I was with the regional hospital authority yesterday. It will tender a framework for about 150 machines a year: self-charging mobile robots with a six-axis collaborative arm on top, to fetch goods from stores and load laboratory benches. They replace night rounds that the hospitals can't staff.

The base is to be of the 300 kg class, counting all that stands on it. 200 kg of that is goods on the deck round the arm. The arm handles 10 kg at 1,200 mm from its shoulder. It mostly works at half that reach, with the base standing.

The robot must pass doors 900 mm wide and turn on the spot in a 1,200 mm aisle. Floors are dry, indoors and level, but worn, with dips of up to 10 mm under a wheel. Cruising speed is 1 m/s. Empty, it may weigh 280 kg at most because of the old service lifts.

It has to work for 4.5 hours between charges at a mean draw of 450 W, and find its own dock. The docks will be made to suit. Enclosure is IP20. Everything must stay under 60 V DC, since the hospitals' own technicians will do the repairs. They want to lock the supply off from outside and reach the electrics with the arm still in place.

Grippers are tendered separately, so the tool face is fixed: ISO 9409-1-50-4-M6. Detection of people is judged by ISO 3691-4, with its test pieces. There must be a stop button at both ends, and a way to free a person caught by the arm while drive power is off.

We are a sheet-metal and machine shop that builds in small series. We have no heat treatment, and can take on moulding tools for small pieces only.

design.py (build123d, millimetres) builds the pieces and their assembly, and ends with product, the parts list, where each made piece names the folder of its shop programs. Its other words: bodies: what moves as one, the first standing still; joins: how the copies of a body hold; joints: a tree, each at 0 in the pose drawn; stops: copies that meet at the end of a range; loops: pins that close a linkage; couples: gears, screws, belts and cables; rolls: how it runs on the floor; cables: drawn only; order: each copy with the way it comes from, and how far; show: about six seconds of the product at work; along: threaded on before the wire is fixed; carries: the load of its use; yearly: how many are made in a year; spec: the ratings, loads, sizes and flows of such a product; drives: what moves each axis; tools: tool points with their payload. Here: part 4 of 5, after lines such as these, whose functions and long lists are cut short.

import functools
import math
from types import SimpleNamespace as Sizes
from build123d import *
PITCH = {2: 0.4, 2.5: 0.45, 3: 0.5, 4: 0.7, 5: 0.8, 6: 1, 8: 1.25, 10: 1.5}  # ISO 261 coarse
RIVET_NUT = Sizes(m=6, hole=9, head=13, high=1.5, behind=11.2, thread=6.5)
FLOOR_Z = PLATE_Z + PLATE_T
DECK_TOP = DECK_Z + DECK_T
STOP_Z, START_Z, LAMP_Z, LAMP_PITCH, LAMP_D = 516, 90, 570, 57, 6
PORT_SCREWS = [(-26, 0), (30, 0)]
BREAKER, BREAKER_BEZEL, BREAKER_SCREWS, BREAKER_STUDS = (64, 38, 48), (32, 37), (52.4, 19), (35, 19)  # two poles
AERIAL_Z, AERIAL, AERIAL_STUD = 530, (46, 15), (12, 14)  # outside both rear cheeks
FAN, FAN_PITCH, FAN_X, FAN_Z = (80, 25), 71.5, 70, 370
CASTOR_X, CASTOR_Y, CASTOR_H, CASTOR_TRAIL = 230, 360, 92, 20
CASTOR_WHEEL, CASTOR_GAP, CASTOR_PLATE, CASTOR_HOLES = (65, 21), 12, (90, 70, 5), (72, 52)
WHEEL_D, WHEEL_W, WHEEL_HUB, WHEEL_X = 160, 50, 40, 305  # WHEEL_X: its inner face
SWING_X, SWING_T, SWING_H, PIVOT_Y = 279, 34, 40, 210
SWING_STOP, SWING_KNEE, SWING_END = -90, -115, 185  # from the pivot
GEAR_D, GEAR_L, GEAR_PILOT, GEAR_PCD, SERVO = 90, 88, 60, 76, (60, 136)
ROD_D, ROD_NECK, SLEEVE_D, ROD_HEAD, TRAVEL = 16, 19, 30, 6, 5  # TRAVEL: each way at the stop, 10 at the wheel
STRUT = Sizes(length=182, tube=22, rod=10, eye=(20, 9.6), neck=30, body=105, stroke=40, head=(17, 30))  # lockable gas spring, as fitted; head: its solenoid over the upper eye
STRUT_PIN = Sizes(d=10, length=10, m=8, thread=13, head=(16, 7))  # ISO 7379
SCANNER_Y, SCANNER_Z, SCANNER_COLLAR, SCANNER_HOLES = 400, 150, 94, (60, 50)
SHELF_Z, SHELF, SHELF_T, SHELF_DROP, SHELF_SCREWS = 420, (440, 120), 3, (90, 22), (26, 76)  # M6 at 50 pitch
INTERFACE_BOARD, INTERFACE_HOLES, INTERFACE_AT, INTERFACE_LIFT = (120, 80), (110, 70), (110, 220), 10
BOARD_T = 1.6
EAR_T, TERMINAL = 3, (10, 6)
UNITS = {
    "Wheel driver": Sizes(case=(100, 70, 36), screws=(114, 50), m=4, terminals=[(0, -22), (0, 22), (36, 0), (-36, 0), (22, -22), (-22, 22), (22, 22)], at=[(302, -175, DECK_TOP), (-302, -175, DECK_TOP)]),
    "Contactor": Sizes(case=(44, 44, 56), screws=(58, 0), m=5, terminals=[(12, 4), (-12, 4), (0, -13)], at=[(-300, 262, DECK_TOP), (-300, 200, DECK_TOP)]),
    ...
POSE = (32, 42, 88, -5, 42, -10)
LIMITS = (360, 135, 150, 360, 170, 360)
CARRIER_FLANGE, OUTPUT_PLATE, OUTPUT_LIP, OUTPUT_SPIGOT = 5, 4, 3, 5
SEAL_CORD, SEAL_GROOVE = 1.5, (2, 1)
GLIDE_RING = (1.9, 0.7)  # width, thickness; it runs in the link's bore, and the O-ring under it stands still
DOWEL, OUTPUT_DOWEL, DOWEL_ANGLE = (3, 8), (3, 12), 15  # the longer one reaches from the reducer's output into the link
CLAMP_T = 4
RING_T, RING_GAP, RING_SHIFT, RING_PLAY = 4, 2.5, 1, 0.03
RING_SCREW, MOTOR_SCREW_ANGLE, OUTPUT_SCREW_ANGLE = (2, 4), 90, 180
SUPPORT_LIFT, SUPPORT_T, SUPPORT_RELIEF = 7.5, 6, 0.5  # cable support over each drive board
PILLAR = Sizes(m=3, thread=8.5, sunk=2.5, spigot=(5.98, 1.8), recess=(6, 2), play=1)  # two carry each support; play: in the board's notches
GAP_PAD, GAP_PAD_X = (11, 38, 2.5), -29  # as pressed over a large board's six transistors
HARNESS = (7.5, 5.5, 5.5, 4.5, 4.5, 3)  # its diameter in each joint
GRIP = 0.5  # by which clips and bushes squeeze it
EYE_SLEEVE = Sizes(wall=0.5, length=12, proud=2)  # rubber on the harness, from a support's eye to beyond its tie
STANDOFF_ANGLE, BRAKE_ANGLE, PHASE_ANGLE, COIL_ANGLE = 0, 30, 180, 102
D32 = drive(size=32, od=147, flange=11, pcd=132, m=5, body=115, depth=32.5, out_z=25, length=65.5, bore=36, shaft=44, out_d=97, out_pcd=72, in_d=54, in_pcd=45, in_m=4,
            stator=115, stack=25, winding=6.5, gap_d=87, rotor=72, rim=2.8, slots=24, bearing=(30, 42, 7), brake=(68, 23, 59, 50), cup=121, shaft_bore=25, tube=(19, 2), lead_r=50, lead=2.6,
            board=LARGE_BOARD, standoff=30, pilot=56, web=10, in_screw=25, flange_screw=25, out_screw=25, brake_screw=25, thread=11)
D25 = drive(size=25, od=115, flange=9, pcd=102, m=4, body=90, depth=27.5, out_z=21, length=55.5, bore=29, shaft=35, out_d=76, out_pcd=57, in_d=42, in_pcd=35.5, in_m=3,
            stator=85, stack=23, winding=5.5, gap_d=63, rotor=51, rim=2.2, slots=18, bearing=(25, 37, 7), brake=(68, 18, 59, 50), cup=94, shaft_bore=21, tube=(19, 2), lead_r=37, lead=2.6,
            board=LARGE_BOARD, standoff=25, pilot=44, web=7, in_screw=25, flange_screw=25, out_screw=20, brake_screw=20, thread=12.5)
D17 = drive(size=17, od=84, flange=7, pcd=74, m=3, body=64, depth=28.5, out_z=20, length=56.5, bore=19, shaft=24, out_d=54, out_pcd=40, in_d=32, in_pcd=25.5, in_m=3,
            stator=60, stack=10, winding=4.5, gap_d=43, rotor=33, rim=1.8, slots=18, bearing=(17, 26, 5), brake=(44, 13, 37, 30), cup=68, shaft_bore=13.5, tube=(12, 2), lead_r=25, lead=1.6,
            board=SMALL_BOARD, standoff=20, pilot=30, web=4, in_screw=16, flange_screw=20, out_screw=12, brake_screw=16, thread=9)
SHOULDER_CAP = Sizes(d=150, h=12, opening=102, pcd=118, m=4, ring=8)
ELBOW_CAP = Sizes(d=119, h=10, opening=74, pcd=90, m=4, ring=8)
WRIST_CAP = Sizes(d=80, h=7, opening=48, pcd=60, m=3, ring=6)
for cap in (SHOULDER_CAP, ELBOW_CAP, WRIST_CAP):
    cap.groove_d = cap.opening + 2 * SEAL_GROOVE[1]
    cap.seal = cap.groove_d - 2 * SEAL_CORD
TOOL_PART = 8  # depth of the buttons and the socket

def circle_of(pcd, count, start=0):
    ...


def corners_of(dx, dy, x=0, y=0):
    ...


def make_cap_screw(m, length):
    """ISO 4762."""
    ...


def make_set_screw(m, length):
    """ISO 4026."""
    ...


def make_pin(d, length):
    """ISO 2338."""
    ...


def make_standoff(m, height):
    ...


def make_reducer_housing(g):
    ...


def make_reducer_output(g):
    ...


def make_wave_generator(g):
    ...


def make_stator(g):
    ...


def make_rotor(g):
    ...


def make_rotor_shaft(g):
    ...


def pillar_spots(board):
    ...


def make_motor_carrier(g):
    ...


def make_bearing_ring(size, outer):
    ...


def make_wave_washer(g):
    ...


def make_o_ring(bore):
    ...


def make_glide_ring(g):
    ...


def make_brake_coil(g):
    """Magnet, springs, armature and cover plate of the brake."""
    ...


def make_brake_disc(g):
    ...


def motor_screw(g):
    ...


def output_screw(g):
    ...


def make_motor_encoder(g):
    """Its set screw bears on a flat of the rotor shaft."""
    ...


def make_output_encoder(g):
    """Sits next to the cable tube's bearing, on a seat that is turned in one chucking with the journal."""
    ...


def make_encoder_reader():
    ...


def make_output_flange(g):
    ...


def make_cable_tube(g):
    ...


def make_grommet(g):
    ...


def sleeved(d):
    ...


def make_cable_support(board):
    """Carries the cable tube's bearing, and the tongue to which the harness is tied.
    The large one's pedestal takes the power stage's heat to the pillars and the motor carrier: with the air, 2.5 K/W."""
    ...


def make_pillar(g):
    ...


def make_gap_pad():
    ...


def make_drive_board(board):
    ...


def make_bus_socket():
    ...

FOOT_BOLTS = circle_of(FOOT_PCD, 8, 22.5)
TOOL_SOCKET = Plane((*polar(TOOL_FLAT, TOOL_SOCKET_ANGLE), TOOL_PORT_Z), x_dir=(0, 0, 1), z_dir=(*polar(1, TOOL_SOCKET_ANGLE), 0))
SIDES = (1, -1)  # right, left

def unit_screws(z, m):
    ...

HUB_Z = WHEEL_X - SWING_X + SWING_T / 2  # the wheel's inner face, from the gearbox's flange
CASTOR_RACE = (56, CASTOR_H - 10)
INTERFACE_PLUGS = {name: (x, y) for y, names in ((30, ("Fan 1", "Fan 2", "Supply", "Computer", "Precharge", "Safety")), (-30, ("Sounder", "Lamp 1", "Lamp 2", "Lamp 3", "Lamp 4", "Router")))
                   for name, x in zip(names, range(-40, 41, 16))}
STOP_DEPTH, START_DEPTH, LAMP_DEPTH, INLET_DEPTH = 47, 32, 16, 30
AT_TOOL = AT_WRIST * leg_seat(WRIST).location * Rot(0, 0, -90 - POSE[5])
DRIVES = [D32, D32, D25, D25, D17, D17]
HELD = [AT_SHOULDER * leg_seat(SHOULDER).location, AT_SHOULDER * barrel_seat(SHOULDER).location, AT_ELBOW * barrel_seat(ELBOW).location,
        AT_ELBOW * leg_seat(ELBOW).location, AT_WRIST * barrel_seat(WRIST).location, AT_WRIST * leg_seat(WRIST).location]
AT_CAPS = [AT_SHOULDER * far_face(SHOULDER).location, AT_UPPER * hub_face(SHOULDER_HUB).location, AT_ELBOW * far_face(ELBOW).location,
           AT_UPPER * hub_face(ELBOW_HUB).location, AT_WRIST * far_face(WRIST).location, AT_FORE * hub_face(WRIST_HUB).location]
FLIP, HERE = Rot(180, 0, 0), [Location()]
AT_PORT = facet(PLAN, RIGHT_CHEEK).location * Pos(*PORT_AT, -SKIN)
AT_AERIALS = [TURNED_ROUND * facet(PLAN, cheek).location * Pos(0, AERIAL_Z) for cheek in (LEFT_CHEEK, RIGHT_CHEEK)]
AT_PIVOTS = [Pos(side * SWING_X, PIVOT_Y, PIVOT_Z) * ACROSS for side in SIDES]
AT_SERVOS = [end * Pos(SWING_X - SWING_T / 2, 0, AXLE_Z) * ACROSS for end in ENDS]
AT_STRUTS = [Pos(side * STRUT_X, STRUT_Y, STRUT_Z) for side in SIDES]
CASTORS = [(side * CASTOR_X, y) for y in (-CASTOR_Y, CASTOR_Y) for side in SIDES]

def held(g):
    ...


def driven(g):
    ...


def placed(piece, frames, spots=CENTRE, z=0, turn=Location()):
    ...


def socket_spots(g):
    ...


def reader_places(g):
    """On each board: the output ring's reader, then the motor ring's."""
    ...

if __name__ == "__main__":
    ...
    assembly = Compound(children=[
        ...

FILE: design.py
        *placed(make_motor_carrier(D25), held(D25)),  # Motor carrier 25
        *placed(make_pin(*DOWEL), held(D25), circle_of(D25.pcd, 1, DOWEL_ANGLE), -DOWEL[1] - 0.5),  # Carrier dowel 25
        *placed(make_o_ring(D25.groove_d), held(D25), z=-1 - SEAL_GROOVE[0] / 2),  # Joint seal 25
        *placed(make_glide_ring(D25), held(D25), z=-1 - SEAL_GROOVE[0] / 2),  # Glide ring 25
        *placed(make_bearing_ring(D25.bearing, True), held(D25), z=D25.wall_z),  # Bearing outer 25
        *placed(make_bearing_ring(D25.bearing, False), held(D25), z=D25.wall_z),  # Bearing inner 25
        *placed(make_wave_washer(D25), held(D25)),  # Wave washer 25
        *placed(make_brake_coil(D25), held(D25)),  # Brake coil 25
        *placed(make_brake_disc(D25), held(D25)),  # Brake disc 25
        *placed(make_cap_screw(D25.board.m, D25.brake_screw), held(D25), circle_of(D25.brake[2], 3, BRAKE_ANGLE), D25.brake_z + 3, FLIP),  # Brake screw 25
        *placed(make_motor_encoder(D25), held(D25)),  # Motor encoder 25
        *placed(make_set_screw(*RING_SCREW), held(D25), turn=motor_screw(D25).location),  # Motor ring screw 25
        *placed(make_standoff(D25.board.m, D25.standoff), held(D25), circle_of(D25.board.pcd, 3, STANDOFF_ANGLE), D25.back_z, FLIP),  # Standoff 25
        *placed(make_drive_board(D25.board), held(D25), z=D25.board_z, turn=FLIP),  # Drive board large
        *placed(make_bus_socket(), held(D25), socket_spots(D25), D25.board_z - BOARD_T, FLIP),  # Bus socket
        *placed(make_encoder_reader(), reader_places(D25)),  # Encoder reader large
        *placed(make_cap_screw(D25.board.m, 6), held(D25), circle_of(D25.board.pcd, 3, STANDOFF_ANGLE), D25.board_z - BOARD_T, FLIP),  # Board screw 25
        *placed(make_pillar(D25), held(D25), pillar_spots(D25.board), D25.back_z, FLIP),  # Pillar 25
        *placed(make_cable_support(D25.board), held(D25), z=D25.support_z, turn=FLIP),  # Cable support large
        *placed(make_cap_screw(PILLAR.m, D25.pillar_screw), held(D25), pillar_spots(D25.board), D25.support_z - SUPPORT_T + PILLAR.sunk, FLIP),  # Support screw 25
        *placed(make_bearing_ring(D25.board.bearing, True), held(D25), z=D25.support_z),  # Tube bearing outer large
        *placed(make_bearing_ring(D25.board.bearing, False), held(D25), z=D25.support_z),  # Tube bearing inner large
        *placed(make_gap_pad(), held(D25), [(GAP_PAD_X, 0)], D25.board_z - BOARD_T),  # Gap pad
        *placed(make_output_flange(D25), driven(D25)),  # Output flange 25
        *placed(make_pin(*OUTPUT_DOWEL), driven(D25), circle_of(D25.out_pcd, 1, DOWEL_ANGLE), D25.out_z - OUTPUT_PLATE),  # Output dowel 25
        *placed(make_cable_tube(D25), driven(D25)),  # Cable tube 25
        *placed(make_grommet(D25), driven(D25), z=D25.spigot_z),  # Grommet 25
        *placed(make_output_encoder(D25), held(D25)),  # Output encoder 25
        *placed(make_set_screw(*RING_SCREW), held(D25), turn=output_screw(D25).location),  # Output ring screw 25
        *placed(make_cap_screw(D25.m, D25.flange_screw), held(D25), circle_of(D25.pcd, 12), D25.flange),  # Flange screw 25
        *placed(make_cap_screw(D25.m, D25.out_screw), driven(D25), circle_of(D25.out_pcd, 12), D25.floor_z + D25.web + CLAMP_T),  # Output screw 25
        *placed(make_reducer_housing(D17), held(D17)),  # Reducer housing 17
        *placed(make_reducer_output(D17), driven(D17)),  # Reducer output 17
        *placed(make_wave_generator(D17), held(D17)),  # Wave generator 17
        *placed(make_rotor_shaft(D17), held(D17)),  # Rotor shaft 17
        *placed(make_cap_screw(D17.in_m, D17.in_screw), held(D17), circle_of(D17.in_pcd, 6), D17.drum_z, FLIP),  # Shaft screw 17
        *placed(make_rotor(D17), held(D17)),  # Rotor 17
        *placed(make_stator(D17), held(D17)),  # Stator 17
        *placed(make_motor_carrier(D17), held(D17)),  # Motor carrier 17
        *placed(make_pin(*DOWEL), held(D17), circle_of(D17.pcd, 1, DOWEL_ANGLE), -DOWEL[1] - 0.5),  # Carrier dowel 17
        *placed(make_o_ring(D17.groove_d), held(D17), z=-1 - SEAL_GROOVE[0] / 2),  # Joint seal 17
        *placed(make_glide_ring(D17), held(D17), z=-1 - SEAL_GROOVE[0] / 2),  # Glide ring 17
        *placed(make_bearing_ring(D17.bearing, True), held(D17), z=D17.wall_z),  # Bearing outer 17
        *placed(make_bearing_ring(D17.bearing, False), held(D17), z=D17.wall_z),  # Bearing inner 17
        *placed(make_wave_washer(D17), held(D17)),  # Wave washer 17
        *placed(make_brake_coil(D17), held(D17)),  # Brake coil 17
        *placed(make_brake_disc(D17), held(D17)),  # Brake disc 17
        *placed(make_cap_screw(D17.board.m, D17.brake_screw), held(D17), circle_of(D17.brake[2], 3, BRAKE_ANGLE), D17.brake_z + 3, FLIP),  # Brake screw 17
        *placed(make_motor_encoder(D17), held(D17)),  # Motor encoder 17
        *placed(make_set_screw(*RING_SCREW), held(D17), turn=motor_screw(D17).location),  # Motor ring screw 17
        *placed(make_standoff(D17.board.m, D17.standoff), held(D17), circle_of(D17.board.pcd, 3, STANDOFF_ANGLE), D17.back_z, FLIP),  # Standoff 17
        *placed(make_drive_board(D17.board), held(D17), z=D17.board_z, turn=FLIP),  # Drive board small
        *placed(make_bus_socket(), held(D17), socket_spots(D17), D17.board_z - BOARD_T, FLIP),  # Bus socket
        *placed(make_encoder_reader(), reader_places(D17)),  # Encoder reader small
        *placed(make_cap_screw(D17.board.m, 6), held(D17), circle_of(D17.board.pcd, 3, STANDOFF_ANGLE), D17.board_z - BOARD_T, FLIP),  # Board screw 17
        *placed(make_pillar(D17), held(D17), pillar_spots(D17.board), D17.back_z, FLIP),  # Pillar 17
        *placed(make_cable_support(D17.board), held(D17), z=D17.support_z, turn=FLIP),  # Cable support small
        *placed(make_cap_screw(PILLAR.m, D17.pillar_screw), held(D17), pillar_spots(D17.board), D17.support_z - SUPPORT_T + PILLAR.sunk, FLIP),  # Support screw 17
        *placed(make_bearing_ring(D17.board.bearing, True), held(D17), z=D17.support_z),  # Tube bearing outer small
        *placed(make_bearing_ring(D17.board.bearing, False), held(D17), z=D17.support_z),  # Tube bearing inner small
        *placed(make_output_flange(D17), driven(D17)),  # Output flange 17
        *placed(make_pin(*OUTPUT_DOWEL), driven(D17), circle_of(D17.out_pcd, 1, DOWEL_ANGLE), D17.out_z - OUTPUT_PLATE),  # Output dowel 17
        *placed(make_cable_tube(D17), driven(D17)),  # Cable tube 17
        *placed(make_output_encoder(D17), held(D17)),  # Output encoder 17
        *placed(make_set_screw(*RING_SCREW), held(D17), turn=output_screw(D17).location),  # Output ring screw 17
        *placed(make_cap_screw(D17.m, D17.flange_screw), held(D17), circle_of(D17.pcd, 12), D17.flange),  # Flange screw 17
        *placed(make_cap_screw(D17.m, D17.out_screw), driven(D17), circle_of(D17.out_pcd, 12), D17.floor_z + D17.web),  # Output screw 17
    ])


# ---------------------------------------------------------------- pieces
ARM_GREY, DARK_GREY, WHITE, BLACK = "#c9cacb paint", "#63666a paint", "#f4f4f4 paint", "#26272a paint"
STEEL, SHEET, ALLOY, CASTING = "mild steel S235", "steel DC01", "aluminium 6061-T6", "aluminium A356"


def made(material, finish, *names):
    return {name: {"folder": name.lower().replace(" ", "_"), "material": material, "finish": finish} for name in names}


def standard(number, *names, **more):
    return {name: {"bought": number, **more} for name in names}


def bought(what, material, finish, grams, *threads):
    return {"bought": what, "material": material, "finish": finish, "grams": grams, **({"threads": list(threads)} if threads else {})}


def thread(male, d, z0, z1, pitch=None, at=(0, 0)):
    return {"male": male, "d": d, "pitch": pitch or PITCH[d], "from": [*at, z0], "to": [*at, z1]}


def tapped(spots, d, z0, z1):
    return [thread(False, d, z0, z1, at=spot) for spot in spots]


def ring_thread(seat):
    m, length = RING_SCREW
    return {**thread(False, m, 0, 0), "from": [round(v, 3) for v in seat.offset(2).origin], "to": [round(v, 3) for v in seat.offset(-length).origin]}


def standoff(m, height):
    return bought(f"male-female hexagon standoff M{m} x {height} + 6, brass", "brass", "brass", height / 5, thread(True, m, 0, -6), thread(False, m, height, height - 6))


# N m and degrees a second at the joint; the reducer's N m as permitted average, repeated peak and momentary peak; motor, wound for that speed; brake N m; grams of the bought parts.
# Through the gear (65%) the motors give 280, 150 and 32 N m all day, and the peaks at 28, 26 and 9 A.
# With 10 kg and the arm stretched level, J2 carries 284 N m and J3 125. J2 holds that on 15.5 A, and lifts it through that pose on 23.7.
# Those two brakes hold 1.4 times that without the gear's friction. They stop a moving arm only if the power fails, with at most 615 and 277 N m.
RATINGS = {
    32: Sizes(rated=178, peak=333, speed=120, series="high-torque", limits=(281, 433, 841), motor="4.3 N m, 48 V, 23.4 A, 2000 rpm", brake=4,
              reducer=(3060, 900, 400), coil=(921, 367), brake_grams=(440, 14), bearing=12, rings=(26, 37)),
    25: Sizes(rated=87, peak=204, speed=180, series="high-torque", limits=(140, 204, 369), motor="2.3 N m, 48 V, 19 A, 3000 rpm", brake=1.8,
              reducer=(1428, 420, 200), coil=(490, 190), brake_grams=(340, 15), bearing=10, rings=(32, 37)),
    17: Sizes(rated=24, peak=54, speed=180, series="standard", limits=(39, 54, 108), motor="0.5 N m, 48 V, 5.5 A, 4000 rpm", brake=0.6,
              reducer=(680, 200, 120), coil=(140, 54), brake_grams=(105, 5), bearing=4, rings=(14, 17)),
}
BOARD_SIZES = {32: "large", 25: "large", 17: "small"}


def cartridge_pieces(g):
    n, r, m = g.size, RATINGS[g.size], g.board.m
    reducer = f"hollow shaft strain wave reducer with raised output pilot, {r.series} series, size {n}, 100 to 1, {r.rated} N m, {r.limits[1]} peak, bore {g.bore}"
    tracks = f"nonius tracks of 32 and 31 pole pairs, poles {g.board.pole} wide"
    motor = f"frameless torque motor {g.stator} x {g.stack}, bore {g.rotor}, {r.motor}"
    bearing, tube_bearing = ("thin section bearing {} x {} x {}, radial".format(*size) for size in (g.bearing, g.board.bearing))
    brake = f"spring-applied hollow shaft brake {r.brake} N m, 24 V, bore {g.bearing[0]}, {g.brake[0]} x {g.brake[1]}"
    return {
        f"Reducer housing {n}": bought(reducer, "alloy steel", "grey steel", r.reducer[0]),
        f"Reducer output {n}": bought(reducer, "bearing steel", "bright steel", r.reducer[1], *tapped(circle_of(g.out_pcd, 12), g.m, g.out_z, g.out_z - 1.5 * g.m)),
        f"Wave generator {n}": bought(reducer, "alloy steel", "bright steel", r.reducer[2], *tapped(circle_of(g.in_pcd, 6), g.in_m, g.input_z, g.input_z + 5)),
        f"Stator {n}": bought(motor, "laminated silicon steel", "copper", r.coil[0]),
        f"Rotor {n}": bought(motor, "steel ring with neodymium magnets", "nickel", r.coil[1]),
        f"Bearing outer {n}": bought(bearing, "bearing steel", "ground steel", r.bearing),
        f"Bearing inner {n}": bought(bearing, "bearing steel", "ground steel", r.bearing),
        **{f"Tube bearing {race} {BOARD_SIZES[n]}": bought(tube_bearing, "bearing steel", "ground steel", g.board.bearing[0] / 10) for race in ("outer", "inner")},
        f"Wave washer {n}": bought(f"bearing preload wave washer for a {g.bearing[1]} bore, 2 high when free, 1 as fitted", "spring steel", "blackened steel", 1),
        f"Brake coil {n}": bought(brake, "steel", "zinc steel", r.brake_grams[0]),
        f"Brake disc {n}": bought(brake, "steel with friction lining", "blackened steel", r.brake_grams[1]),
        f"Motor encoder {n}": bought(f"encoder ring {g.board.ring} x {g.ring_seat} x {RING_T}, {tracks}", "steel hub with bonded ferrite", "blackened steel", r.rings[0], ring_thread(motor_screw(g))),
        f"Output encoder {n}": bought(f"encoder ring {g.board.ring} x {g.tube_seat} x {RING_T}, {tracks}", "steel hub with bonded ferrite", "blackened steel", r.rings[1], ring_thread(output_screw(g))),
        f"Encoder reader {BOARD_SIZES[n]}": bought(f"absolute nonius encoder chip on a solder-down riser, differential Hall array for poles {g.board.pole} wide, SPI, 5 V", "epoxy", "black plastic", 0.1),
        f"Glide ring {n}": {**bought(f"rotary glide ring seal for a {g.od + 2} bore, {GLIDE_RING[0]} x {GLIDE_RING[1]}", "PTFE", "white plastic", g.od / 110), "flexible": True},
        f"Standoff {n}": standoff(m, g.standoff),
        **made("steel C45", "blackened steel", f"Rotor shaft {n}"),
        **made(ALLOY, "aluminium", f"Motor carrier {n}", f"Output flange {n}", f"Cable tube {n}", f"Pillar {n}", f"Cable support {BOARD_SIZES[n]}"),
        **made("FR4", "green", f"Drive board {BOARD_SIZES[n]}"),
        **standard(f"ORING {g.groove_d}x{SEAL_CORD}", f"Joint seal {n}"),
        **standard("ISO4026 M{}x{}".format(*RING_SCREW), f"Motor ring screw {n}", f"Output ring screw {n}"),
        **standard(f"ISO4762 M{g.in_m}x{g.in_screw}", f"Shaft screw {n}"),
        **standard(f"ISO4762 M{m}x{g.brake_screw}", f"Brake screw {n}"),
        **standard(f"ISO4762 M{m}x6", f"Board screw {n}"),
        **standard(f"ISO4762 M{PILLAR.m}x{g.pillar_screw}", f"Support screw {n}"),
        **standard(f"ISO4762 M{g.m}x{g.flange_screw}", f"Flange screw {n}"),
        **standard(f"ISO4762 M{g.m}x{g.out_screw}", f"Output screw {n}"),
        **standard("ISO2338 {}x{}".format(*DOWEL), f"Carrier dowel {n}"),
        **standard("ISO2338 {}x{}".format(*OUTPUT_DOWEL), f"Output dowel {n}"),
    }


CASTOR = "twin-wheel AGV swivel castor 65, polyurethane, plate 90 x 70, 200 kg"
SERVO_UNIT = "servo gear motor 48 V 400 W 3000 rpm with 2 N m brake and encoder, planetary 20 to 1"
GAS_SPRING = "lockable gas spring 10/22, stroke 40, 800 N, rigid locking, freed by a 24 V 4 W solenoid"
DRIVE_WHEEL = "AGV drive wheel 160 x 50, polyurethane on cast iron, bore 20 with keyway"
STOP_BUTTON = "emergency stop button 22 mm, one-piece, 32 mm head, twist release, 2 NC"
BASE_BRAKE = "spring-applied hollow shaft brake 1.8 N m, 24 V, bore 30, 68 x 23"  # J1 lifts nothing, and the tyres must hold its stop
RUNS = [("Base", 0), ("Upper arm", 1), ("Forearm", 3), ("Tool", 5)]  # the harness's lengths, each with the first joint that it passes
PIECES = {
    **made(STEEL, BLACK, "Chassis plate", "Side frame", "Cross beam", "Rear beam", "Castor pad", "Skirt lug", "Service panel", "Ballast plate"),
    **made("stainless steel 304", "stainless steel", "Foot rail", "Head rail", "Upright", "Cross tube"),
    **made("free-cutting steel 11SMnPb30", "zinc steel", "Post", "Stop rod"),
    **made("stainless steel 303", "stainless steel", "Pivot pin"),
    **made(ALLOY, "aluminium", "Pivot block", "Swing arm", "Arm plate", "Port panel", "Battery keeper", "Strut block"),
    **made(ALLOY, DARK_GREY, "Deck plate"),
    **made(ALLOY, "#54585b anodised aluminium", "Tool end", "Tool flange"),
    **made("aluminium 5052-H32", "aluminium", "Shelf"),
    **made("aluminium 5052-H32", "#a4a4a4 paint", "Deck disc"),
    **made(STEEL, "zinc steel", "Scanner stand", "Castor shoe", "Charge bracket", "Harness bracket"),
    **made("structural steel S355", "blackened steel", "Clamp ring 32", "Clamp ring 25"),
    **made(SHEET, DARK_GREY, "Front skirt", "Rear skirt", "Slot floor"),
    **made(SHEET, BLACK, "Slot liner"),
    **made(SHEET, WHITE, "Front shell", "Rear shell", "Shell top"),
    **made("acetal (POM)", "black plastic", "Stop sleeve", "Charge plate"),
    **made("copper", "nickel", "Charge strip"),
    **made("FR4", "green", "Interface board", "Tool board"),
    **made(CASTING, ARM_GREY, "Foot", "Shoulder housing", "Upper arm", "Elbow housing", "Forearm", "Wrist housing"),  # heat treated to T6 by the foundry
    **made("PC-ABS", "#6e7176 plastic", "Shoulder cap", "Elbow cap"),
    **made("PC-ABS", "#c9cacb plastic", "Wrist cap"),
    **made("PA12", ARM_GREY, "Forearm cover"),
    # Every screw without a lock nut has a locking patch, which also seals the caps' threads; those in the joints are of class 12.9.
    **standard("ISO4762 M2.5x8", "Tool board screw"),
    **standard("ISO4762 M3x6", "Interface screw"),
    **standard("ISO4762 M3x8", "Cap screw M3", finish="blackened steel"),
    **standard("ISO4762 M4x8", "Shelf unit screw", "Tool screw"),
    **standard("ISO4762 M4x10", "Floor screw M4", "Cap screw M4", finish="blackened steel"),
    **standard("ISO4762 M4x12", "Deck screw M4", "Harness bracket screw"),
    **standard("ISO4762 M5x10", "Service screw", "Battery screw"),
    **standard("ISO4762 M5x12", "Deck screw M5", "Bracket screw"),
    **standard("ISO4762 M5x16", "Keeper screw"),
    **standard("ISO4762 M6x16", "Wheel screw"),
    **standard("ISO4762 M6x30", "Ballast screw"),
    **standard("ISO4762 M6x40", "Strut block screw"),
    **standard("ISO4762 M6x45", "Servo screw"),
    **standard("ISO4762 M8x16", "Castor screw", "Rail screw"),
    **standard("ISO4762 M8x30", "Foot screw", finish="zinc steel"),
    **standard("ISO4762 M8x50", "Shoe screw"),
    **standard("ISO4762 M10x20", "Arm plate screw"),
    **standard("ISO4762 M10x35", "Post screw"),
    **standard("ISO7380 M3x8", "Port screw", "Breaker screw", finish="stainless steel"),
    **standard("ISO7380 M4x8", "Base clip screw"),
    **standard("ISO7380 M4x10", "Fan screw", finish="stainless steel"),
    **standard("ISO7380 M4x12", "Cover screw", finish="stainless steel"),
    **standard("ISO7380 M4x16", "Clip screw"),
    **standard("ISO7380 M5x10", "Earth screw", "Stand screw", "Scanner screw", "Liner screw", "Skirt screw", finish="blackened steel"),
    **standard("ISO7380 M6x16", "Shelf screw"),
    **standard("ISO10642 M4x12", "Disc screw", finish="stainless steel"),
    **standard("ISO10642 M5x16", "Charge plate screw"),
    **standard("ISO10642 M5x20", "Terminal screw"),
    **standard("ISO10642 M10x25", "Chassis screw"),
    **standard("ISO10511 M4", "Panel nut"),
    **standard("ISO7040 M5", "Terminal nut"),
    **standard("ISO7089 M5", "Terminal washer"),
    **standard("CLINCH M3", "Clinch nut M3"),
    **standard("CLINCH M4", "Clinch nut M4"),
    **{f"{name} cap seal": {"bought": f"ORING {cap.seal:g}x{SEAL_CORD}"} for name, cap in (("Shoulder", SHOULDER_CAP), ("Elbow", ELBOW_CAP), ("Wrist", WRIST_CAP))},
    **standard("STUD M4x20", "Panel stud", finish=DARK_GREY),
    **standard("ISO2338 6x12", "Shell pin", "Skirt pin"),
    **standard("ISO2338 8x30", "Foot dowel", finish="blackened steel"),
    **standard("DIN6799 12", "Pivot clip"),
    "Interface standoff": standoff(3, INTERFACE_LIFT),
    "Rivet nut": {**bought("blind rivet nut M6, flat head, sheet 0.5-3, steel", "steel", "zinc steel", 3.5, thread(False, 6, RIVET_NUT.thread - RIVET_NUT.behind, -RIVET_NUT.behind)), "set": True},
    "Terminal sleeve": bought("spacer sleeve 8 x 5.3 x 6, brass", "brass", "nickel", 1.4),
    "Tool board spacer": bought("spacer sleeve 5 x 2.7 x 3.5, brass", "brass", "nickel", 0.4),
    "Clip spacer": bought("spacer sleeve 7 x 4.3 x 10, brass", "brass", "nickel", 2),
    "Gap pad": bought("self-adhesive thermal gap pad 11 x 38 x 3, soft, 6 W/mK, insulating", "silicone", "grey rubber", 3.5),
    "Riser grommet": bought("push-in cable grommet for a 110 x 40 slot", "rubber EPDM", "black rubber", 10),
    "Harness sleeve": bought("stretch-on cable sleeve 4.6 x 6 x 28", "rubber CR", "black rubber", 0.5),
    **{f"Grommet {g.size}": bought(f"push-in cable grommet for a {g.way} hole", "rubber NBR", "black rubber", 0.3) for g in (D32, D25)},
    **{f"{run} bush": bought(f"push-in strain relief bush for an {D17.way} hole and a {d} cable", "rubber NBR", "black rubber", 0.6) for run, d in zip(("Forearm", "Tool"), HARNESS[4:])},
    **{f"{run} clip": {**bought(f"nylon P-clip {HARNESS[j] - GRIP:g} mm, 10 wide, M4, black", "pa6", "black plastic", 0.6), "flexible": True} for run, j in RUNS[:3]},
    **{f"{run} sleeve": bought(f"stretch-on cable sleeve {HARNESS[j]} x {sleeved(HARNESS[j]):g} x {EYE_SLEEVE.length}", "rubber CR", "black rubber", 0.2) for run, j in RUNS},
    **{f"{run} tie": {**bought("cable tie 2.5 x 100, nylon, 80 N", "pa66", "white plastic", 0.2), "flexible": True} for run, _ in RUNS},
    "Cover gasket": bought("self-adhesive closed-cell foam tape, 1.5 thick", "foam", "grey rubber", 0.3),
    "Pivot bush": bought("flanged plain bush 16 x 18 x 12, flange 24, plastic", "filled pa6 with solid lubricant", "dark grey plastic", 1.2),
    "Strut tube": bought(GAS_SPRING, "steel", "black paint", 190),
    "Strut rod": bought(GAS_SPRING, "steel", "bright steel", 160),
    "Strut pin": bought("shoulder screw 10 x 10, M8, ISO 7379, 12.9", "alloy steel", "blackened steel", 21, thread(True, STRUT_PIN.m, 0, -STRUT_PIN.thread)),
    "Castor plate": bought(CASTOR, "steel", "zinc steel", 340),
    "Castor fork": bought(CASTOR, "steel", "zinc steel", 400),
    "Castor wheel": bought(CASTOR, "polyurethane on aluminium", "#b59a30 plastic", 300),
    "Wheel servo": bought(SERVO_UNIT, "aluminium and steel", "black paint", 4600, *tapped(circle_of(GEAR_PCD, 4, 45), 6, 0, -13)),
    "Wheel shaft": bought(SERVO_UNIT, "alloy steel", "bright steel", 330, thread(False, 6, HUB_Z + WHEEL_HUB - 0.5, HUB_Z + WHEEL_HUB - 16.5)),
    "Wheel key": bought("parallel key DIN 6885 A 6 x 6 x 28", "steel C45", "steel", 8),
    "Wheel centre": bought(DRIVE_WHEEL, "cast iron", "grey paint", 1950),
    "Tyre": bought(DRIVE_WHEEL, "polyurethane", "#b59a30 plastic", 330),
    "Wheel washer": bought("shaft end washer 32 x 6.6 x 4", "steel", "zinc steel", 24),
    "Earth strap": bought("static discharge strap 20 x 2", "conductive rubber", "black rubber", 3),
    "Battery": bought("LiFePO4 battery pack 51.2 V 42 Ah with BMS protection, 100 A fuse, thermistors, charge gauge on CAN, wake input, plug-in poles and foot flanges", "steel case", "#2f62a8 paint", 20000),
    "Scanner": bought("safety laser scanner 270 deg, 24 V 4 W, with switched fields and scan data on Ethernet", "aluminium", "#2a2321 plastic", 670, *tapped(corners_of(*SCANNER_HOLES), 5, 0, 9)),
    "Wheel driver": bought("servo driver 24 to 60 V, 15 A, 30 A peak, CAN, with 24 V logic supply, brake output, safe torque off and safe encoder output", "aluminium", "black paint", 350),
    "Contactor": bought("sealed DC contactor 100 A with mirror contact, coil 24 V 2 W", "pa66", "black plastic", 190),
    "Main fuse": bought("fuse 80 A 80 V in its holder", "pa66", "red plastic", 80),
    "Main breaker": bought("two-pole DC circuit breaker 63 A 80 V, for a panel, with lockable flat rocker", "pa66", "grey plastic", 240, *tapped(corners_of(*BREAKER_SCREWS), 3, 0, -7)),
    "Precharge relay": bought("precharge relay with 22 ohm 50 W resistor, coil 24 V 2 W", "aluminium", "black paint", 110),
    "Charge relay": bought("sealed DC relay 80 V 40 A, coil 24 V 2 W", "pa66", "black plastic", 120),
    "Charge diode": bought("ideal diode module 80 V 40 A, two inputs, two stages in series, with fault contact", "aluminium", "black paint", 150),
    "Supply block": bought("two-pole distribution terminal block 100 A, with 32 A and 10 A 80 V branch fuses", "pa66 and brass", "grey plastic", 190),
    "Logic block": bought("two-pole distribution terminal block 24 V, with four 5 A branch fuses", "pa66 and brass", "grey plastic", 80),
    "Charge inlet": bought("charging socket for a 22 mm hole, 80 V 25 A, two poles and two pilot pins, with cap", "pa66 and brass", "black plastic", 30, thread(True, 22, 0, -INLET_DEPTH, 1.5)),
    "Release key": bought("key switch 22 mm, spring return, 3 NO, 24 V", "pa6", "black plastic", 40, thread(True, 22, 0, -STOP_DEPTH, 1.5)),
    "Joint selector": bought("coded selector switch 22 mm, eight positions, 24 V", "pa6", "black plastic", 35, thread(True, 22, 0, -STOP_DEPTH, 1.5)),
    "Aerial": bought("dual-band WLAN puck aerial 46 x 15 with M12 stud", "asa", "white plastic", 40, thread(True, AERIAL_STUD[0], 0, -AERIAL_STUD[1], 1)),
    "Aerial nut": bought("panel nut M12 x 1", "brass", "nickel", 4, thread(False, AERIAL_STUD[0], 0, 4, 1)),
    "Bus block": bought("two-pole distribution terminal block 100 A, with two 30 A and one 20 A 80 V branch fuses", "pa66 and brass", "grey plastic", 220),
    "Converter": bought("DC-DC converter 48 V (36 to 72) to 24 V, 240 W", "aluminium", "aluminium", 950),
    "Computer": bought("fanless navigation computer 24 V 35 W", "aluminium", "dark grey paint", 1400),
    "Inertial unit": bought("inertial measuring unit, six axes, 5 V", "aluminium", "red paint", 40),
    "Arm controller": bought("arm motion controller 48 V DC (40 to 60 in, regulated out), 30 A peak, with brake chopper, 24 V logic supply and 2 A fused logic outlet", "steel case", "grey paint", 5500),
    "Safety controller": bought("two-channel safety controller 24 V 5 W, with speed monitor for two axes", "pc", "yellow plastic", 350),
    "Router": bought("wireless router and four-port switch 24 V 6 W, with two aerial sockets", "aluminium", "black paint", 300),
    "Sounder": bought("speaker and buzzer unit 24 V 3 W", "abs", "black plastic", 90),
    "Fan": bought("axial fan 80 x 80 x 25, 24 V 2.4 W, 64 m3/h, with M4 inserts", "pbt", "black plastic", 80, *tapped(corners_of(FAN_PITCH, FAN_PITCH), 4, 0, FAN[1])),
    "Stop button": bought(STOP_BUTTON, "pa6", "black plastic", 30, thread(True, 22, 0, -13, 1.5)),
    "Stop head": bought(STOP_BUTTON, "pa6", "#d0102a plastic", 9),
    **dict.fromkeys(("Stop nut", "Ring nut"), bought("panel nut M22 x 1.5", "pa6", "grey plastic", 3, thread(False, 22, 0, 6, 1.5))),
    "Start button": bought("lit push button for a 25 mm hole, latching, 24 V", "stainless steel 304", "#e3c0bc plastic", 36, thread(True, 25, 0, -START_DEPTH, 1)),
    "Start nut": bought("panel nut M25 x 1", "brass", "nickel", 6, thread(False, 25, 0, 3, 1)),
    "Lamp": bought("LED indicator for a 6 mm hole, 24 V", "pc", "grey plastic", 1, thread(True, LAMP_D, 0, -LAMP_DEPTH, 0.5)),
    "Lamp nut": bought("panel nut M6 x 0.5", "brass", "nickel", 0.5, thread(False, LAMP_D, 0, 2, 0.5)),
    "Port module": bought("service port module: two USB, HDMI, card slot, RJ45", "abs", "black plastic", 90, *tapped(PORT_SCREWS, 3, 0, -7)),
    "Pendant socket": bought("circular panel socket M20, 12 poles, with bridging plug", "brass", "#b4b4b4 paint", 110, thread(True, 20, 0, -12, 1.5)),
    "Guide button": bought("short push button M12, momentary", "stainless steel 304", "#54585b paint", 6, thread(True, 12, 0, -TOOL_PART, 1)),
    "Tool socket": bought("circular connector M12, 8 pins, screw-in, with cap, 30 V, 2 A", "brass", "#54585b paint", 18, thread(True, 12, 0, -TOOL_PART, 1)),
    "Bus socket": bought("keyed board connector with its plug, 2 x 30 A + 4 x 3 A", "brass contacts in pa66", "yellow plastic", 2),
    "Base brake coil": bought(BASE_BRAKE, "steel", "zinc steel", 440),
    "Base brake disc": bought(BASE_BRAKE, "steel with friction lining", "blackened steel", 14),
    **cartridge_pieces(D32),
    **cartridge_pieces(D25),
    **cartridge_pieces(D17),
}


# ---------------------------------------------------------------- bodies, joints and joins
def batch(name, count=1, k=0):
    """The names of the k-th set of so many copies."""
    return [f"{name}-{k * count + i + 1}" for i in range(count)]


def each(k, *names):
    return [f"{name}-{k + 1}" for name in names]


def of_joint(j, *names, count=1):
    return [copy for name in names for copy in batch(f"{name} {DRIVES[j].size}", count, j % 2)]


def brake_of(j):
    """Coil and disc; J1 has a weaker brake of its own."""
    if j < 2:
        return each(0, *(("Base brake coil", "Base brake disc"), ("Brake coil 32", "Brake disc 32"))[j])
    return of_joint(j, "Brake coil", "Brake disc")


def board_of(j, name="Drive board"):
    return f"{name} {BOARD_SIZES[DRIVES[j].size]}-{j % 4 + 1}"


def readers_of(j):
    return batch(f"Encoder reader {BOARD_SIZES[DRIVES[j].size]}", 2, j % 4)


def point(frame, x=0, y=0, z=0):
    return [round(v, 3) for v in (frame * Pos(x, y, z)).position]


def way(frame, x=0, y=0, z=1):
    return [round(v, 7) for v in (frame * Pos(x, y, z)).position - frame.position]


AXES = ["J1 base", "J2 shoulder", "J3 elbow", "J4 roll", "J5 pitch", "J6 tool"]
LINKS = ["base", "shoulder", "upper arm", "elbow", "forearm", "wrist", "tool"]
HOLDER = ["shoulder", "shoulder", "elbow", "elbow", "wrist", "wrist"]
TURNS = ["base", "upper arm", "upper arm", "forearm", "forearm", "tool"]
HANDS = ["right", "left"]
# What holds the harness at each joint: a tie over a sleeve on the housing's side, a clip or bush on the link's; and what lines the mouth of the cable tube
TIES, EYE_SLEEVES = ([f"Base {part}-1", *batch(f"Upper arm {part}", 2), *batch(f"Forearm {part}", 2), f"Tool {part}-1"] for part in ("tie", "sleeve"))
CLIPS = {j: [f"Clip spacer-{j}", clip, f"Clip screw-{j}"] for j, clip in enumerate((*batch("Upper arm clip", 2), "Forearm clip-1"), 1)}
MOUTHS = [*batch("Grommet 32", 2), *batch("Grommet 25", 2), "Forearm bush-1", "Tool bush-1"]
LARGE_JOINTS = range(4)  # these have a clamp ring and a gap pad

BODIES = {
    "base": ["Chassis plate-1"],
    "shoulder": ["Shoulder housing-1", "Shoulder cap-1", "Shoulder cap seal-1", *batch("Cap screw M4", 2, 0)],
    "upper arm": ["Upper arm-1", *each(1, "Shoulder cap", "Shoulder cap seal", "Elbow cap", "Elbow cap seal"), *batch("Cap screw M4", 2, 1), *batch("Cap screw M4", 2, 3)],
    "elbow": ["Elbow housing-1", "Elbow cap-1", "Elbow cap seal-1", *batch("Cap screw M4", 2, 2)],
    "forearm": ["Forearm-1", "Forearm cover-1", "Cover gasket-1", "Harness sleeve-1", "Wrist cap-2", "Wrist cap seal-2", *batch("Cover screw", 2), *batch("Cap screw M3", 2, 1)],
    "wrist": ["Wrist housing-1", "Wrist cap-1", "Wrist cap seal-1", *batch("Cap screw M3", 2, 0)],
    "tool": ["Tool end-1", "Tool flange-1", "Tool socket-1", *batch("Tool screw", 8), *batch("Guide button", 2), "Tool board-1", *batch("Tool board spacer", 3), *batch("Tool board screw", 3)],
}
JOINTS, COUPLES, MOTORS, STOPS, LOOPS = [], [], [], [], []
BEAMS = ["Cross beam-1", "Rear beam-1"]
SHELF_NUTS = [batch("Clinch nut M4", 4) + batch("Clinch nut M3", 6), batch("Clinch nut M4", 4, 1)]
JOINS = [
    *[["Chassis plate-1", web, "weld"] for web in batch("Side frame", 2) + BEAMS],  # MAG fillets
    *[[frame, beam, "weld"] for frame in batch("Side frame", 2) for beam in BEAMS],
    *[[f"Castor pad-{k + 1}", web, "weld"] for k in range(2) for web in (f"Side frame-{2 - k}", "Cross beam-1")],
    *[[f"Upright-{k + 1}", other, "weld"] for k, side in enumerate((0, 1, 1, 0)) for other in (*each(side, "Foot rail", "Head rail"), f"Cross tube-{k // 2 + 1}")],  # TIG fillets
    ["Front skirt-1", "Slot floor-1", "weld"], ["Rear skirt-1", "Slot floor-2", "weld"],  # TIG corner seams, dressed
    ["Front shell-1", "Shell top-1", "weld"], ["Rear shell-1", "Shell top-2", "weld"],
    *[[stud, "Front skirt-1", "press"] for stud in batch("Panel stud", 4)],
    *[[lug, beam, "weld"] for k, beam in enumerate(BEAMS) for lug in batch("Skirt lug", 2, k)],
    *[[pin, "Chassis plate-1", "press"] for pin in batch("Skirt pin", 8)],
    *[[part, "Deck plate-1", "press"] for part in batch("Shell pin", 8) + batch("Riser grommet", 4)],
    *[[nut, f"Upright-{upright}", "stake"] for k, upright in enumerate((2, 1, 4, 3)) for nut in batch("Rivet nut", 2, k)],  # their necks are folded by the setting tool
    *[[nut, f"Shelf-{k + 1}", "press"] for k, nuts in enumerate(SHELF_NUTS) for nut in nuts],
    ["Cover gasket-1", "Forearm cover-1", "glue"],
    *[[pin, "Arm plate-1", "press"] for pin in batch("Foot dowel", 2)],
]

# The ranges are the arm's own. On this base the controller also keeps the links off the deck, which the upper arm reaches at about 115 degrees,
# and J1 to 140 N m. With an empty deck the tyres hold 300 N m about J1 at a friction of 0.6, against 128 when its brake stops the arm.
for j, name in enumerate(AXES):
    rotor, rating, sense = f"rotor {j + 1}", RATINGS[DRIVES[j].size], -1 if j in (0, 5) else 1
    BODIES[HOLDER[j]] += [*of_joint(j, "Reducer housing", "Motor carrier", "Stator", "Bearing outer", "Wave washer", "Joint seal", "Glide ring", "Carrier dowel"), brake_of(j)[0],
                          *of_joint(j, "Pillar", "Support screw", count=2), *of_joint(j, "Brake screw", "Standoff", "Board screw", count=3), *of_joint(j, "Flange screw", count=12),
                          board_of(j), board_of(j, "Cable support"), board_of(j, "Tube bearing outer"), TIES[j], EYE_SLEEVES[j], *batch("Bus socket", 2, j), *readers_of(j)]
    BODIES[TURNS[j]] += [*of_joint(j, "Reducer output", "Output flange", "Cable tube", "Output encoder", "Output ring screw", "Output dowel"), *of_joint(j, "Output screw", count=12),
                         board_of(j, "Tube bearing inner"), MOUTHS[j], *CLIPS.get(j, [])]
    BODIES[rotor] = [*of_joint(j, "Wave generator", "Rotor shaft", "Rotor", "Bearing inner", "Motor encoder", "Motor ring screw"), brake_of(j)[1], *of_joint(j, "Shaft screw", count=6)]
    axis = {"type": "hinge", "at": point(HELD[j]), "axis": way(HELD[j], z=sense)}
    JOINTS += [{"name": name, "on": LINKS[j], "moves": LINKS[j + 1], **axis, "range": [-LIMITS[j] - POSE[j], LIMITS[j] - POSE[j]]}, {"name": rotor, "on": HOLDER[j], "moves": rotor, **axis}]
    COUPLES.append({"follows": rotor, "drive": name, "ratio": -100 if j % 2 else 100, "between": of_joint(j, "Wave generator", "Reducer output"), "unit": True})
    MOTORS.append({"joint": name, "by": of_joint(j, "Stator", "Rotor"), "rated": rating.rated, "peak": rating.peak, "speed": rating.speed, "brake": True})
    JOINS += [[*of_joint(j, a, b), how] for a, b, how in (
        ("Stator", "Motor carrier", "glue"), ("Rotor", "Rotor shaft", "glue"), ("Bearing inner", "Rotor shaft", "press"), ("Cable tube", "Output flange", "glue"),
        ("Carrier dowel", "Motor carrier", "press"), ("Output dowel", "Output flange", "press"))]
    JOINS += [[MOUTHS[j], *of_joint(j, "Cable tube"), "press"], [board_of(j, "Tube bearing outer"), board_of(j, "Cable support"), "glue"]]
    JOINS += [[TIES[j], part, "tie"] for part in (board_of(j, "Cable support"), EYE_SLEEVES[j])]
    JOINS += [[part, board_of(j), "solder"] for part in batch("Bus socket", 2, j) + readers_of(j)]

for j in LARGE_JOINTS:
    BODIES[HOLDER[j]] += each(j, "Gap pad")
    BODIES[TURNS[j]] += of_joint(j, "Clamp ring")
    JOINS.append([*each(j, "Gap pad"), board_of(j, "Cable support"), "glue"])


def swing_angle():
    """How far the swing arm rocks until it meets the rim of a stop."""
    along, up = SLEEVE_D / 2 - SWING_STOP, TRAVEL + SWING_H / 2
    return round(math.degrees(math.atan2(up, along) - math.asin(SWING_H / 2 / math.hypot(along, up))), 2)


for k, hand in enumerate(HANDS):
    swing, wheel = f"{hand} swing", f"{hand} wheel"
    BODIES[swing] = [*each(k, "Swing arm", "Wheel servo", "Castor shoe", "Strut pin"), *batch("Pivot bush", 2, k), *batch("Servo screw", 4, k), *batch("Shoe screw", 2, k),
                     *each(k + 2, "Castor plate"), *batch("Castor screw", 4, k + 2)]
    BODIES[wheel] = each(k, "Wheel shaft", "Wheel key", "Wheel centre", "Tyre", "Wheel washer", "Wheel screw")
    JOINTS += [{"name": swing, "type": "hinge", "on": "base", "moves": swing, "at": point(AT_PIVOTS[k]), "axis": [1, 0, 0], "range": [-swing_angle(), swing_angle()]},
               {"name": wheel, "type": "hinge", "on": swing, "moves": wheel, "at": point(AT_SERVOS[k], z=SWING_T / 2), "axis": [1, 0, 0]}]
    STOPS += [{"joint": swing, "at": side * swing_angle(), "between": each(k, "Swing arm", stop)} for side, stop in zip(SIDES, ("Stop sleeve", "Stop rod"))]
    MOTORS.append({"joint": wheel, "by": each(k, "Wheel servo", "Wheel shaft"), "rated": 24, "peak": 40, "speed": 860, "brake": True})
    JOINS += [[bush, f"Swing arm-{k + 1}", "press"] for bush in batch("Pivot bush", 2, k)]
    strut, plunger = f"{hand} strut", f"{hand} strut rod"
    BODIES[strut], BODIES[plunger] = each(k, "Strut tube"), each(k, "Strut rod")
    JOINTS += [{"name": strut, "type": "hinge", "on": swing, "moves": strut, "at": point(AT_STRUTS[k]), "axis": [1, 0, 0]},
               {"name": plunger, "type": "slide", "on": strut, "moves": plunger, "at": point(AT_STRUTS[k], z=STRUT.neck + STRUT.body), "axis": [0, 0, 1],
                "range": [-STRUT.stroke / 2, STRUT.stroke / 2], "holds_by": each(k, "Strut tube", "Strut rod")}]
    LOOPS.append({"between": [plunger, "base"], "at": point(AT_STRUTS[k], z=STRUT.length), "axis": [1, 0, 0]})

for k, ((x, y), carrier) in enumerate(zip(CASTORS, ("base", "base", "right swing", "left swing"))):
    swivel, roller = f"castor {k + 1} swivel", f"castor {k + 1} wheels"
    BODIES[swivel], BODIES[roller] = each(k, "Castor fork"), each(k, "Castor wheel")
    JOINTS += [{"name": swivel, "type": "hinge", "on": carrier, "moves": swivel, "at": [x, y, CASTOR_RACE[1]], "axis": [0, 0, 1]},
               {"name": roller, "type": "hinge", "on": swivel, "moves": roller, "at": [x, y - CASTOR_TRAIL, CASTOR_WHEEL[0] / 2], "axis": [1, 0, 0]}]


# ---------------------------------------------------------------- order of assembly
ABOVE, BELOW = [0, 0, 1], [0, 0, -1]


def put(copies, side=None, travel=60):
    return {"put": [copies] if isinstance(copies, str) else copies, **({"from": side, "travel": travel} if side else {})}


def built_aside(name, steps, side, travel):
    return [{"group": name, "steps": steps}, put("@" + name, side, travel)]


def cartridge_steps(j):
    front, back = way(HELD[j]), way(HELD[j], z=-1)
    rotor = [put(of_joint(j, "Rotor shaft")), put(of_joint(j, "Rotor"), back, 80)]
    stator = [put(of_joint(j, "Motor carrier")), put(of_joint(j, "Stator"), front, 90), put(of_joint(j, "Wave washer"), front, 90), put(of_joint(j, "Carrier dowel"), front, 20),
              put(of_joint(j, "Joint seal"), front, 20), put(of_joint(j, "Glide ring"), front, 20)]
    board = [put(board_of(j)), *[put(reader, side, 20) for reader, side in zip(readers_of(j), (back, front))], put(batch("Bus socket", 2, j), back, 20)]
    output = [put(of_joint(j, "Output flange")), put(of_joint(j, "Output dowel"), front, 20), put(of_joint(j, "Cable tube"), back, 30), put(MOUTHS[j], front, 20)]
    support = [put(board_of(j, "Cable support")), put([board_of(j, f"Tube bearing {race}") for race in ("outer", "inner")], front, 20)]
    if j in LARGE_JOINTS:
        support.append(put(each(j, "Gap pad"), front, 20))
    steps = [
        put(of_joint(j, "Reducer housing", "Reducer output", "Wave generator")),
        *built_aside(f"rotor set {j + 1}", rotor, back, 30),
        put(of_joint(j, "Shaft screw", count=6), back, 80),
        put(of_joint(j, "Bearing inner", "Bearing outer"), back),
        *built_aside(f"stator set {j + 1}", stator, back, 120),
        put(brake_of(j), back),
        put(of_joint(j, "Brake screw", count=3), back),
        put(of_joint(j, "Motor encoder"), back),
        put(of_joint(j, "Standoff", count=3), back),
        *built_aside(f"board set {j + 1}", board, back, 30),
        put(of_joint(j, "Board screw", count=3), back),
        put(of_joint(j, "Motor ring screw"), way(HELD[j] * motor_screw(DRIVES[j]).location), 50),
        *built_aside(f"output set {j + 1}", output, front, 170),
        put(of_joint(j, "Output encoder"), back),
        put(of_joint(j, "Output ring screw"), way(HELD[j] * output_screw(DRIVES[j]).location), 50),
        put(of_joint(j, "Pillar", count=2), back),
        *built_aside(f"support set {j + 1}", support, back, 30),
        put(of_joint(j, "Support screw", count=2), back),
    ]
    return [*built_aside(f"cartridge {j + 1}", steps, front, 140), put(of_joint(j, "Flange screw", count=12), front)]


def output_steps(j):
    """Screws a link to its cartridge, and clips the harness to it."""
    clamp = of_joint(j, "Clamp ring") if j in LARGE_JOINTS else []
    return [put(copies, way(HELD[j]), 110) for copies in (*clamp, of_joint(j, "Output screw", count=12), *CLIPS.get(j, []))]


def cap_steps(k, cap, screws):
    return [put(copies, way(AT_CAPS[k]), 30) for copies in (cap.replace("cap", "cap seal"), cap, screws)]


def wheel_drive_steps(k):
    out, inward = [SIDES[k], 0, 0], [-SIDES[k], 0, 0]
    steps = [put(each(k, "Swing arm")), put(f"Pivot bush-{2 * k + 1}", [1, 0, 0]), put(f"Pivot bush-{2 * k + 2}", [-1, 0, 0]), put(each(k, "Pivot block"), BELOW, 80),
             put(each(k, "Pivot pin"), [1, 0, 0], 90), put(each(k, "Pivot clip"), [0, -1, 0]), put(each(k, "Wheel servo", "Wheel shaft"), inward, 110), put(batch("Servo screw", 4, k), out, 110),
             put(each(k, "Wheel key"), ABOVE), put(each(k, "Wheel centre", "Tyre"), out), put(each(k, "Wheel washer"), out), put(each(k, "Wheel screw"), out),
             put(each(k, "Strut tube", "Strut rod"), inward), put(each(k, "Strut pin"), inward)]  # the gas spring comes locked at its fitted length
    return built_aside(f"{HANDS[k]} drive", steps, out, 380)


def castor_steps(k):
    return [put(each(k, "Castor plate", "Castor fork", "Castor wheel"), BELOW, 100), put(batch("Castor screw", 4, k), BELOW, 110)]


def units_at(z):
    return [f"{name}-{k + 1}" for name, u in UNITS.items() for k, at in enumerate(u.at) if at[2] == z]


FRONT, REAR, RIGHT, LEFT, INTO_PORT = [0, -1, 0], [0, 1, 0], [1, 0, 0], [-1, 0, 0], way(AT_PORT, z=-1)
# In service the breaker is locked off from outside. The shell halves, then the skirts, slide off toward nose and tail, and are unplugged on their service loops; the battery is unplugged at its front, and follows the front scanner out.
ORDER = [
    put("Chassis plate-1"), put(batch("Side frame", 2), ABOVE), put(BEAMS, ABOVE, 200), put(batch("Castor pad", 2), FRONT, 130),
    put(batch("Skirt lug", 4), ABOVE), put(batch("Skirt pin", 8), BELOW), put("Earth strap-1", BELOW), put("Earth screw-1", BELOW),
    put(batch("Stop sleeve", 2), ABOVE, 200), *wheel_drive_steps(0), *wheel_drive_steps(1), put(batch("Chassis screw", 8), BELOW),
    put(batch("Stop rod", 2), ABOVE, 200), put(batch("Chassis screw", 2, 4), BELOW),
    put(batch("Castor shoe", 2), REAR, 130), put(batch("Shoe screw", 4), ABOVE, 80), *[step for k in range(4) for step in castor_steps(k)],
    *built_aside("service set", [put("Service panel-1"), put("Main breaker-1", LEFT), put(batch("Breaker screw", 4), RIGHT), put(["Charge inlet-1", "Release key-1", "Joint selector-1"], RIGHT, 80),
                                 put(batch("Ring nut", 3), LEFT)], ABOVE, 200),
    put(batch("Service screw", 2), ABOVE, 200),
    put("Ballast plate-1", ABOVE, 200), put(batch("Ballast screw", 4), ABOVE, 200),
    put(batch("Charge bracket", 2), ABOVE), put(batch("Bracket screw", 4), ABOVE, 150),
    *built_aside("charge set", [put("Charge plate-1"), put(batch("Charge strip", 3), REAR), put(batch("Terminal screw", 6), REAR),
                                *[put(batch(f"Terminal {part}", 6), FRONT) for part in ("sleeve", "washer", "nut")]], REAR, 60),
    put(batch("Charge plate screw", 4), REAR),
    put(units_at(FLOOR_Z), ABOVE, 200), put(batch("Floor screw M4", len(unit_screws(FLOOR_Z, 4))), ABOVE, 200),
    put("Battery keeper-1", ABOVE, 200), put(batch("Keeper screw", 2), ABOVE, 200), put("Battery-1", FRONT, 440), put(batch("Battery screw", 2), ABOVE, 200),
    *[step for k in range(2) for step in built_aside(f"scanner set {k + 1}", [put(each(k, "Scanner stand")), put(each(k, "Scanner"), ABOVE), put(batch("Scanner screw", 4, k), BELOW, 140)], ABOVE, 200)],
    put(batch("Stand screw", 8), ABOVE, 250),
    put(batch("Post", 4), ABOVE, 250), put(batch("Chassis screw", 14)[10:], BELOW),
    *built_aside("front skirt set", [put("Front skirt-1"), put("Slot floor-1", ABOVE), put(batch("Panel stud", 4), way(AT_PORT)), put("Port panel-1", INTO_PORT), put(batch("Panel nut", 4), INTO_PORT),
                                     put("Port module-1", INTO_PORT), put(batch("Port screw", 2), way(AT_PORT)), put("Start button-1", FRONT), put("Start nut-1", REAR)], FRONT, 480),
    *built_aside("rear skirt set", [put("Rear skirt-1"), put("Slot floor-2", ABOVE)], REAR, 480),
    put(batch("Skirt screw", 4), ABOVE),
    *built_aside("deck set", [put("Deck plate-1"), put(batch("Shell pin", 8) + batch("Riser grommet", 4), ABOVE), put(batch("Slot liner", 2), BELOW), put(batch("Liner screw", 8), BELOW, 80)], ABOVE, 150),
    put(batch("Strut block", 2), REAR), put(batch("Strut block screw", 4), ABOVE, 80), put("Strut pin-3", RIGHT), put("Strut pin-4", LEFT),
    put(units_at(DECK_TOP), ABOVE), *[put(batch(f"Deck screw M{m}", len(unit_screws(DECK_TOP, m))), ABOVE, 150) for m in (4, 5)],
    *built_aside("enclosure frame", [put("Foot rail-1"), put(["Upright-1", "Upright-4"], ABOVE), put(batch("Cross tube", 2), [1, 0, 0]), put(["Upright-2", "Upright-3"], [1, 0, 0]),
                                     put("Foot rail-2", BELOW), put(batch("Head rail", 2), ABOVE), put(batch("Rivet nut", 4), REAR), put(batch("Rivet nut", 4, 1), FRONT)], ABOVE, 150),
    put(batch("Post screw", 4), ABOVE), *[{"put": batch("Rail screw", 4, k), "path": [[0, 0, 100], [120 * side, 0, 0]]} for k, side in enumerate(SIDES)],
    *[step for k, side in enumerate((REAR, FRONT)) for step in built_aside(f"shelf set {k + 1}", [put(each(k, "Shelf")), put(SHELF_NUTS[k], BELOW)], side, 100)],
    put(batch("Shelf screw", 4), REAR, 40), put(batch("Shelf screw", 4, 1), FRONT, 40),
    put(units_at(SHELF_Z), ABOVE, 160), put(batch("Shelf unit screw", len(unit_screws(SHELF_Z, 4))), ABOVE, 160),
    put(batch("Interface standoff", 6), ABOVE), put("Interface board-1", ABOVE), put(batch("Interface screw", 6), ABOVE),
    *built_aside("arm plate set", [put("Arm plate-1"), put("Harness bracket-1", BELOW), put(batch("Harness bracket screw", 2), BELOW), put("Base clip-1", RIGHT), put("Base clip screw-1", RIGHT)], ABOVE, 60),
    put(batch("Arm plate screw", 6), ABOVE), put(batch("Foot dowel", 2), ABOVE),
    *built_aside("front shell set", [put("Front shell-1"), put("Shell top-1", ABOVE), put(batch("Lamp", 4), FRONT), put(batch("Lamp nut", 4), REAR),
                                     put(each(0, "Stop button", "Stop head"), FRONT), put("Stop nut-1", REAR)], FRONT, 480),
    *built_aside("rear shell set", [put("Rear shell-1"), put("Shell top-2", ABOVE), put(each(1, "Stop button", "Stop head"), REAR), put("Stop nut-2", FRONT),
                                    put(batch("Fan", 2), FRONT), put(batch("Fan screw", 8), REAR),
                                    *[put(each(k, part), way(at, z=side)) for k, at in enumerate(AT_AERIALS) for part, side in zip(("Aerial", "Aerial nut"), SIDES)]], REAR, 480),
    put("Deck disc-1", ABOVE), put(batch("Disc screw", 4), ABOVE),
    *built_aside("shoulder module", [put("Shoulder housing-1"), *cartridge_steps(0), *cartridge_steps(1), put("Foot-1", BELOW), *output_steps(0), put("Pendant socket-1", [1, 0, 0])], ABOVE, 60),
    *[{"put": each(k, "Foot screw"), "path": [[0, 0, 80], [2 * x, 2 * y, 0]]} for k, (x, y) in enumerate(FOOT_BOLTS)],
    put("Upper arm-1", way(HELD[1])), *output_steps(1),
    *built_aside("elbow module", [put("Elbow housing-1"), *cartridge_steps(2), *cartridge_steps(3)], way(HELD[2], z=-1), 60), *output_steps(2),
    put("Forearm-1", way(HELD[3])), *output_steps(3), {"put": ["Harness sleeve-1"], "in_place": "threaded"},
    *built_aside("cover set", [put("Forearm cover-1"), {"put": ["Cover gasket-1"], "in_place": "wound"}], way(HELD[3]), 80), put(batch("Cover screw", 2), way(HELD[3])),
    *built_aside("wrist module", [put("Wrist housing-1"), *cartridge_steps(4), *cartridge_steps(5)], way(HELD[4], z=-1), 60), *output_steps(4),
    put("Tool end-1", way(AT_TOOL)), *output_steps(5), put(batch("Guide button", 2), way(AT_TOOL, 1, 0, 0)), put("Tool socket-1", way(AT_TOOL * TOOL_SOCKET.location)),
    *[put(copies, way(AT_TOOL)) for copies in (batch("Tool board spacer", 3), "Tool board-1", batch("Tool board screw", 3), "Tool flange-1", batch("Tool screw", 8))],
    {"put": EYE_SLEEVES, "in_place": "threaded"}, {"put": TIES, "in_place": "tied"},
    *[step for k, cap in enumerate(batch("Shoulder cap", 2) + batch("Elbow cap", 2)) for step in cap_steps(k, cap, batch("Cap screw M4", 2, k))],
    *[step for k, cap in enumerate(batch("Wrist cap", 2)) for step in cap_steps(k + 4, cap, batch("Cap screw M3", 2, k))],
]


# ---------------------------------------------------------------- cables
def cable(d, finish, *corners):
    """A cable through corners (x, y, z) of the base or (body, (x, y, z)), each rounded to a radius of 3.4 d, or less where its legs are short."""
    bodies = [c[0] if isinstance(c[0], str) else "base" for c in corners]
    spots = [Vector(*(c[1] if isinstance(c[0], str) else c)) for c in corners]
    legs = [b - a for a, b in zip(spots, spots[1:])]
    ways = [leg.normalized() for leg in legs]
    turns = [0, *(math.tan(math.radians(a.get_angle(b)) / 2) for a, b in zip(ways, ways[1:])), 0]
    through = [(bodies[0], spots[0], ways[0])]
    for k in range(1, len(legs)):
        radius = min(3.4 * d, *(legs[i].length / (turns[i] + turns[i + 1] + 1e-9) for i in (k - 1, k)))
        through += [(bodies[k], spots[k] - ways[k - 1] * radius * turns[k], ways[k - 1]), (bodies[k], spots[k] + ways[k] * radius * turns[k], ways[k])]
    through.append((bodies[-1], spots[-1], ways[-1]))
    kept = [a for a, b in zip(through, through[1:]) if (a[1] - b[1]).length > 0.5] + through[-1:]
    return {"d": d, "finish": finish + " rubber", "through": [[body, [round(v, 2) for v in at], [round(v, 4) for v in heading]] for body, at, heading in kept]}


def terminal(name, k, copy=0):
    u = UNITS[name]
    (x, y, z), (dx, dy) = u.at[copy], u.terminals[k]
    return x + dx, y + dy, z + u.case[2] + TERMINAL[1]


def plug(name):
    x, y = INTERFACE_PLUGS[name]
    return INTERFACE_AT[0] + x, INTERFACE_AT[1] + y, SHELF_Z + INTERFACE_LIFT + BOARD_T


def twin(route, a, b):
    """A red and a black lead side by side."""
    return [route(1.8, colour, *[(x + side * LEAD_PITCH / 2, y, z) for x, y, z in (a, b)]) for colour, side in (("red", -1), ("black", 1))]


def rising(at, z):
    return [at, (*at[:2], z)]
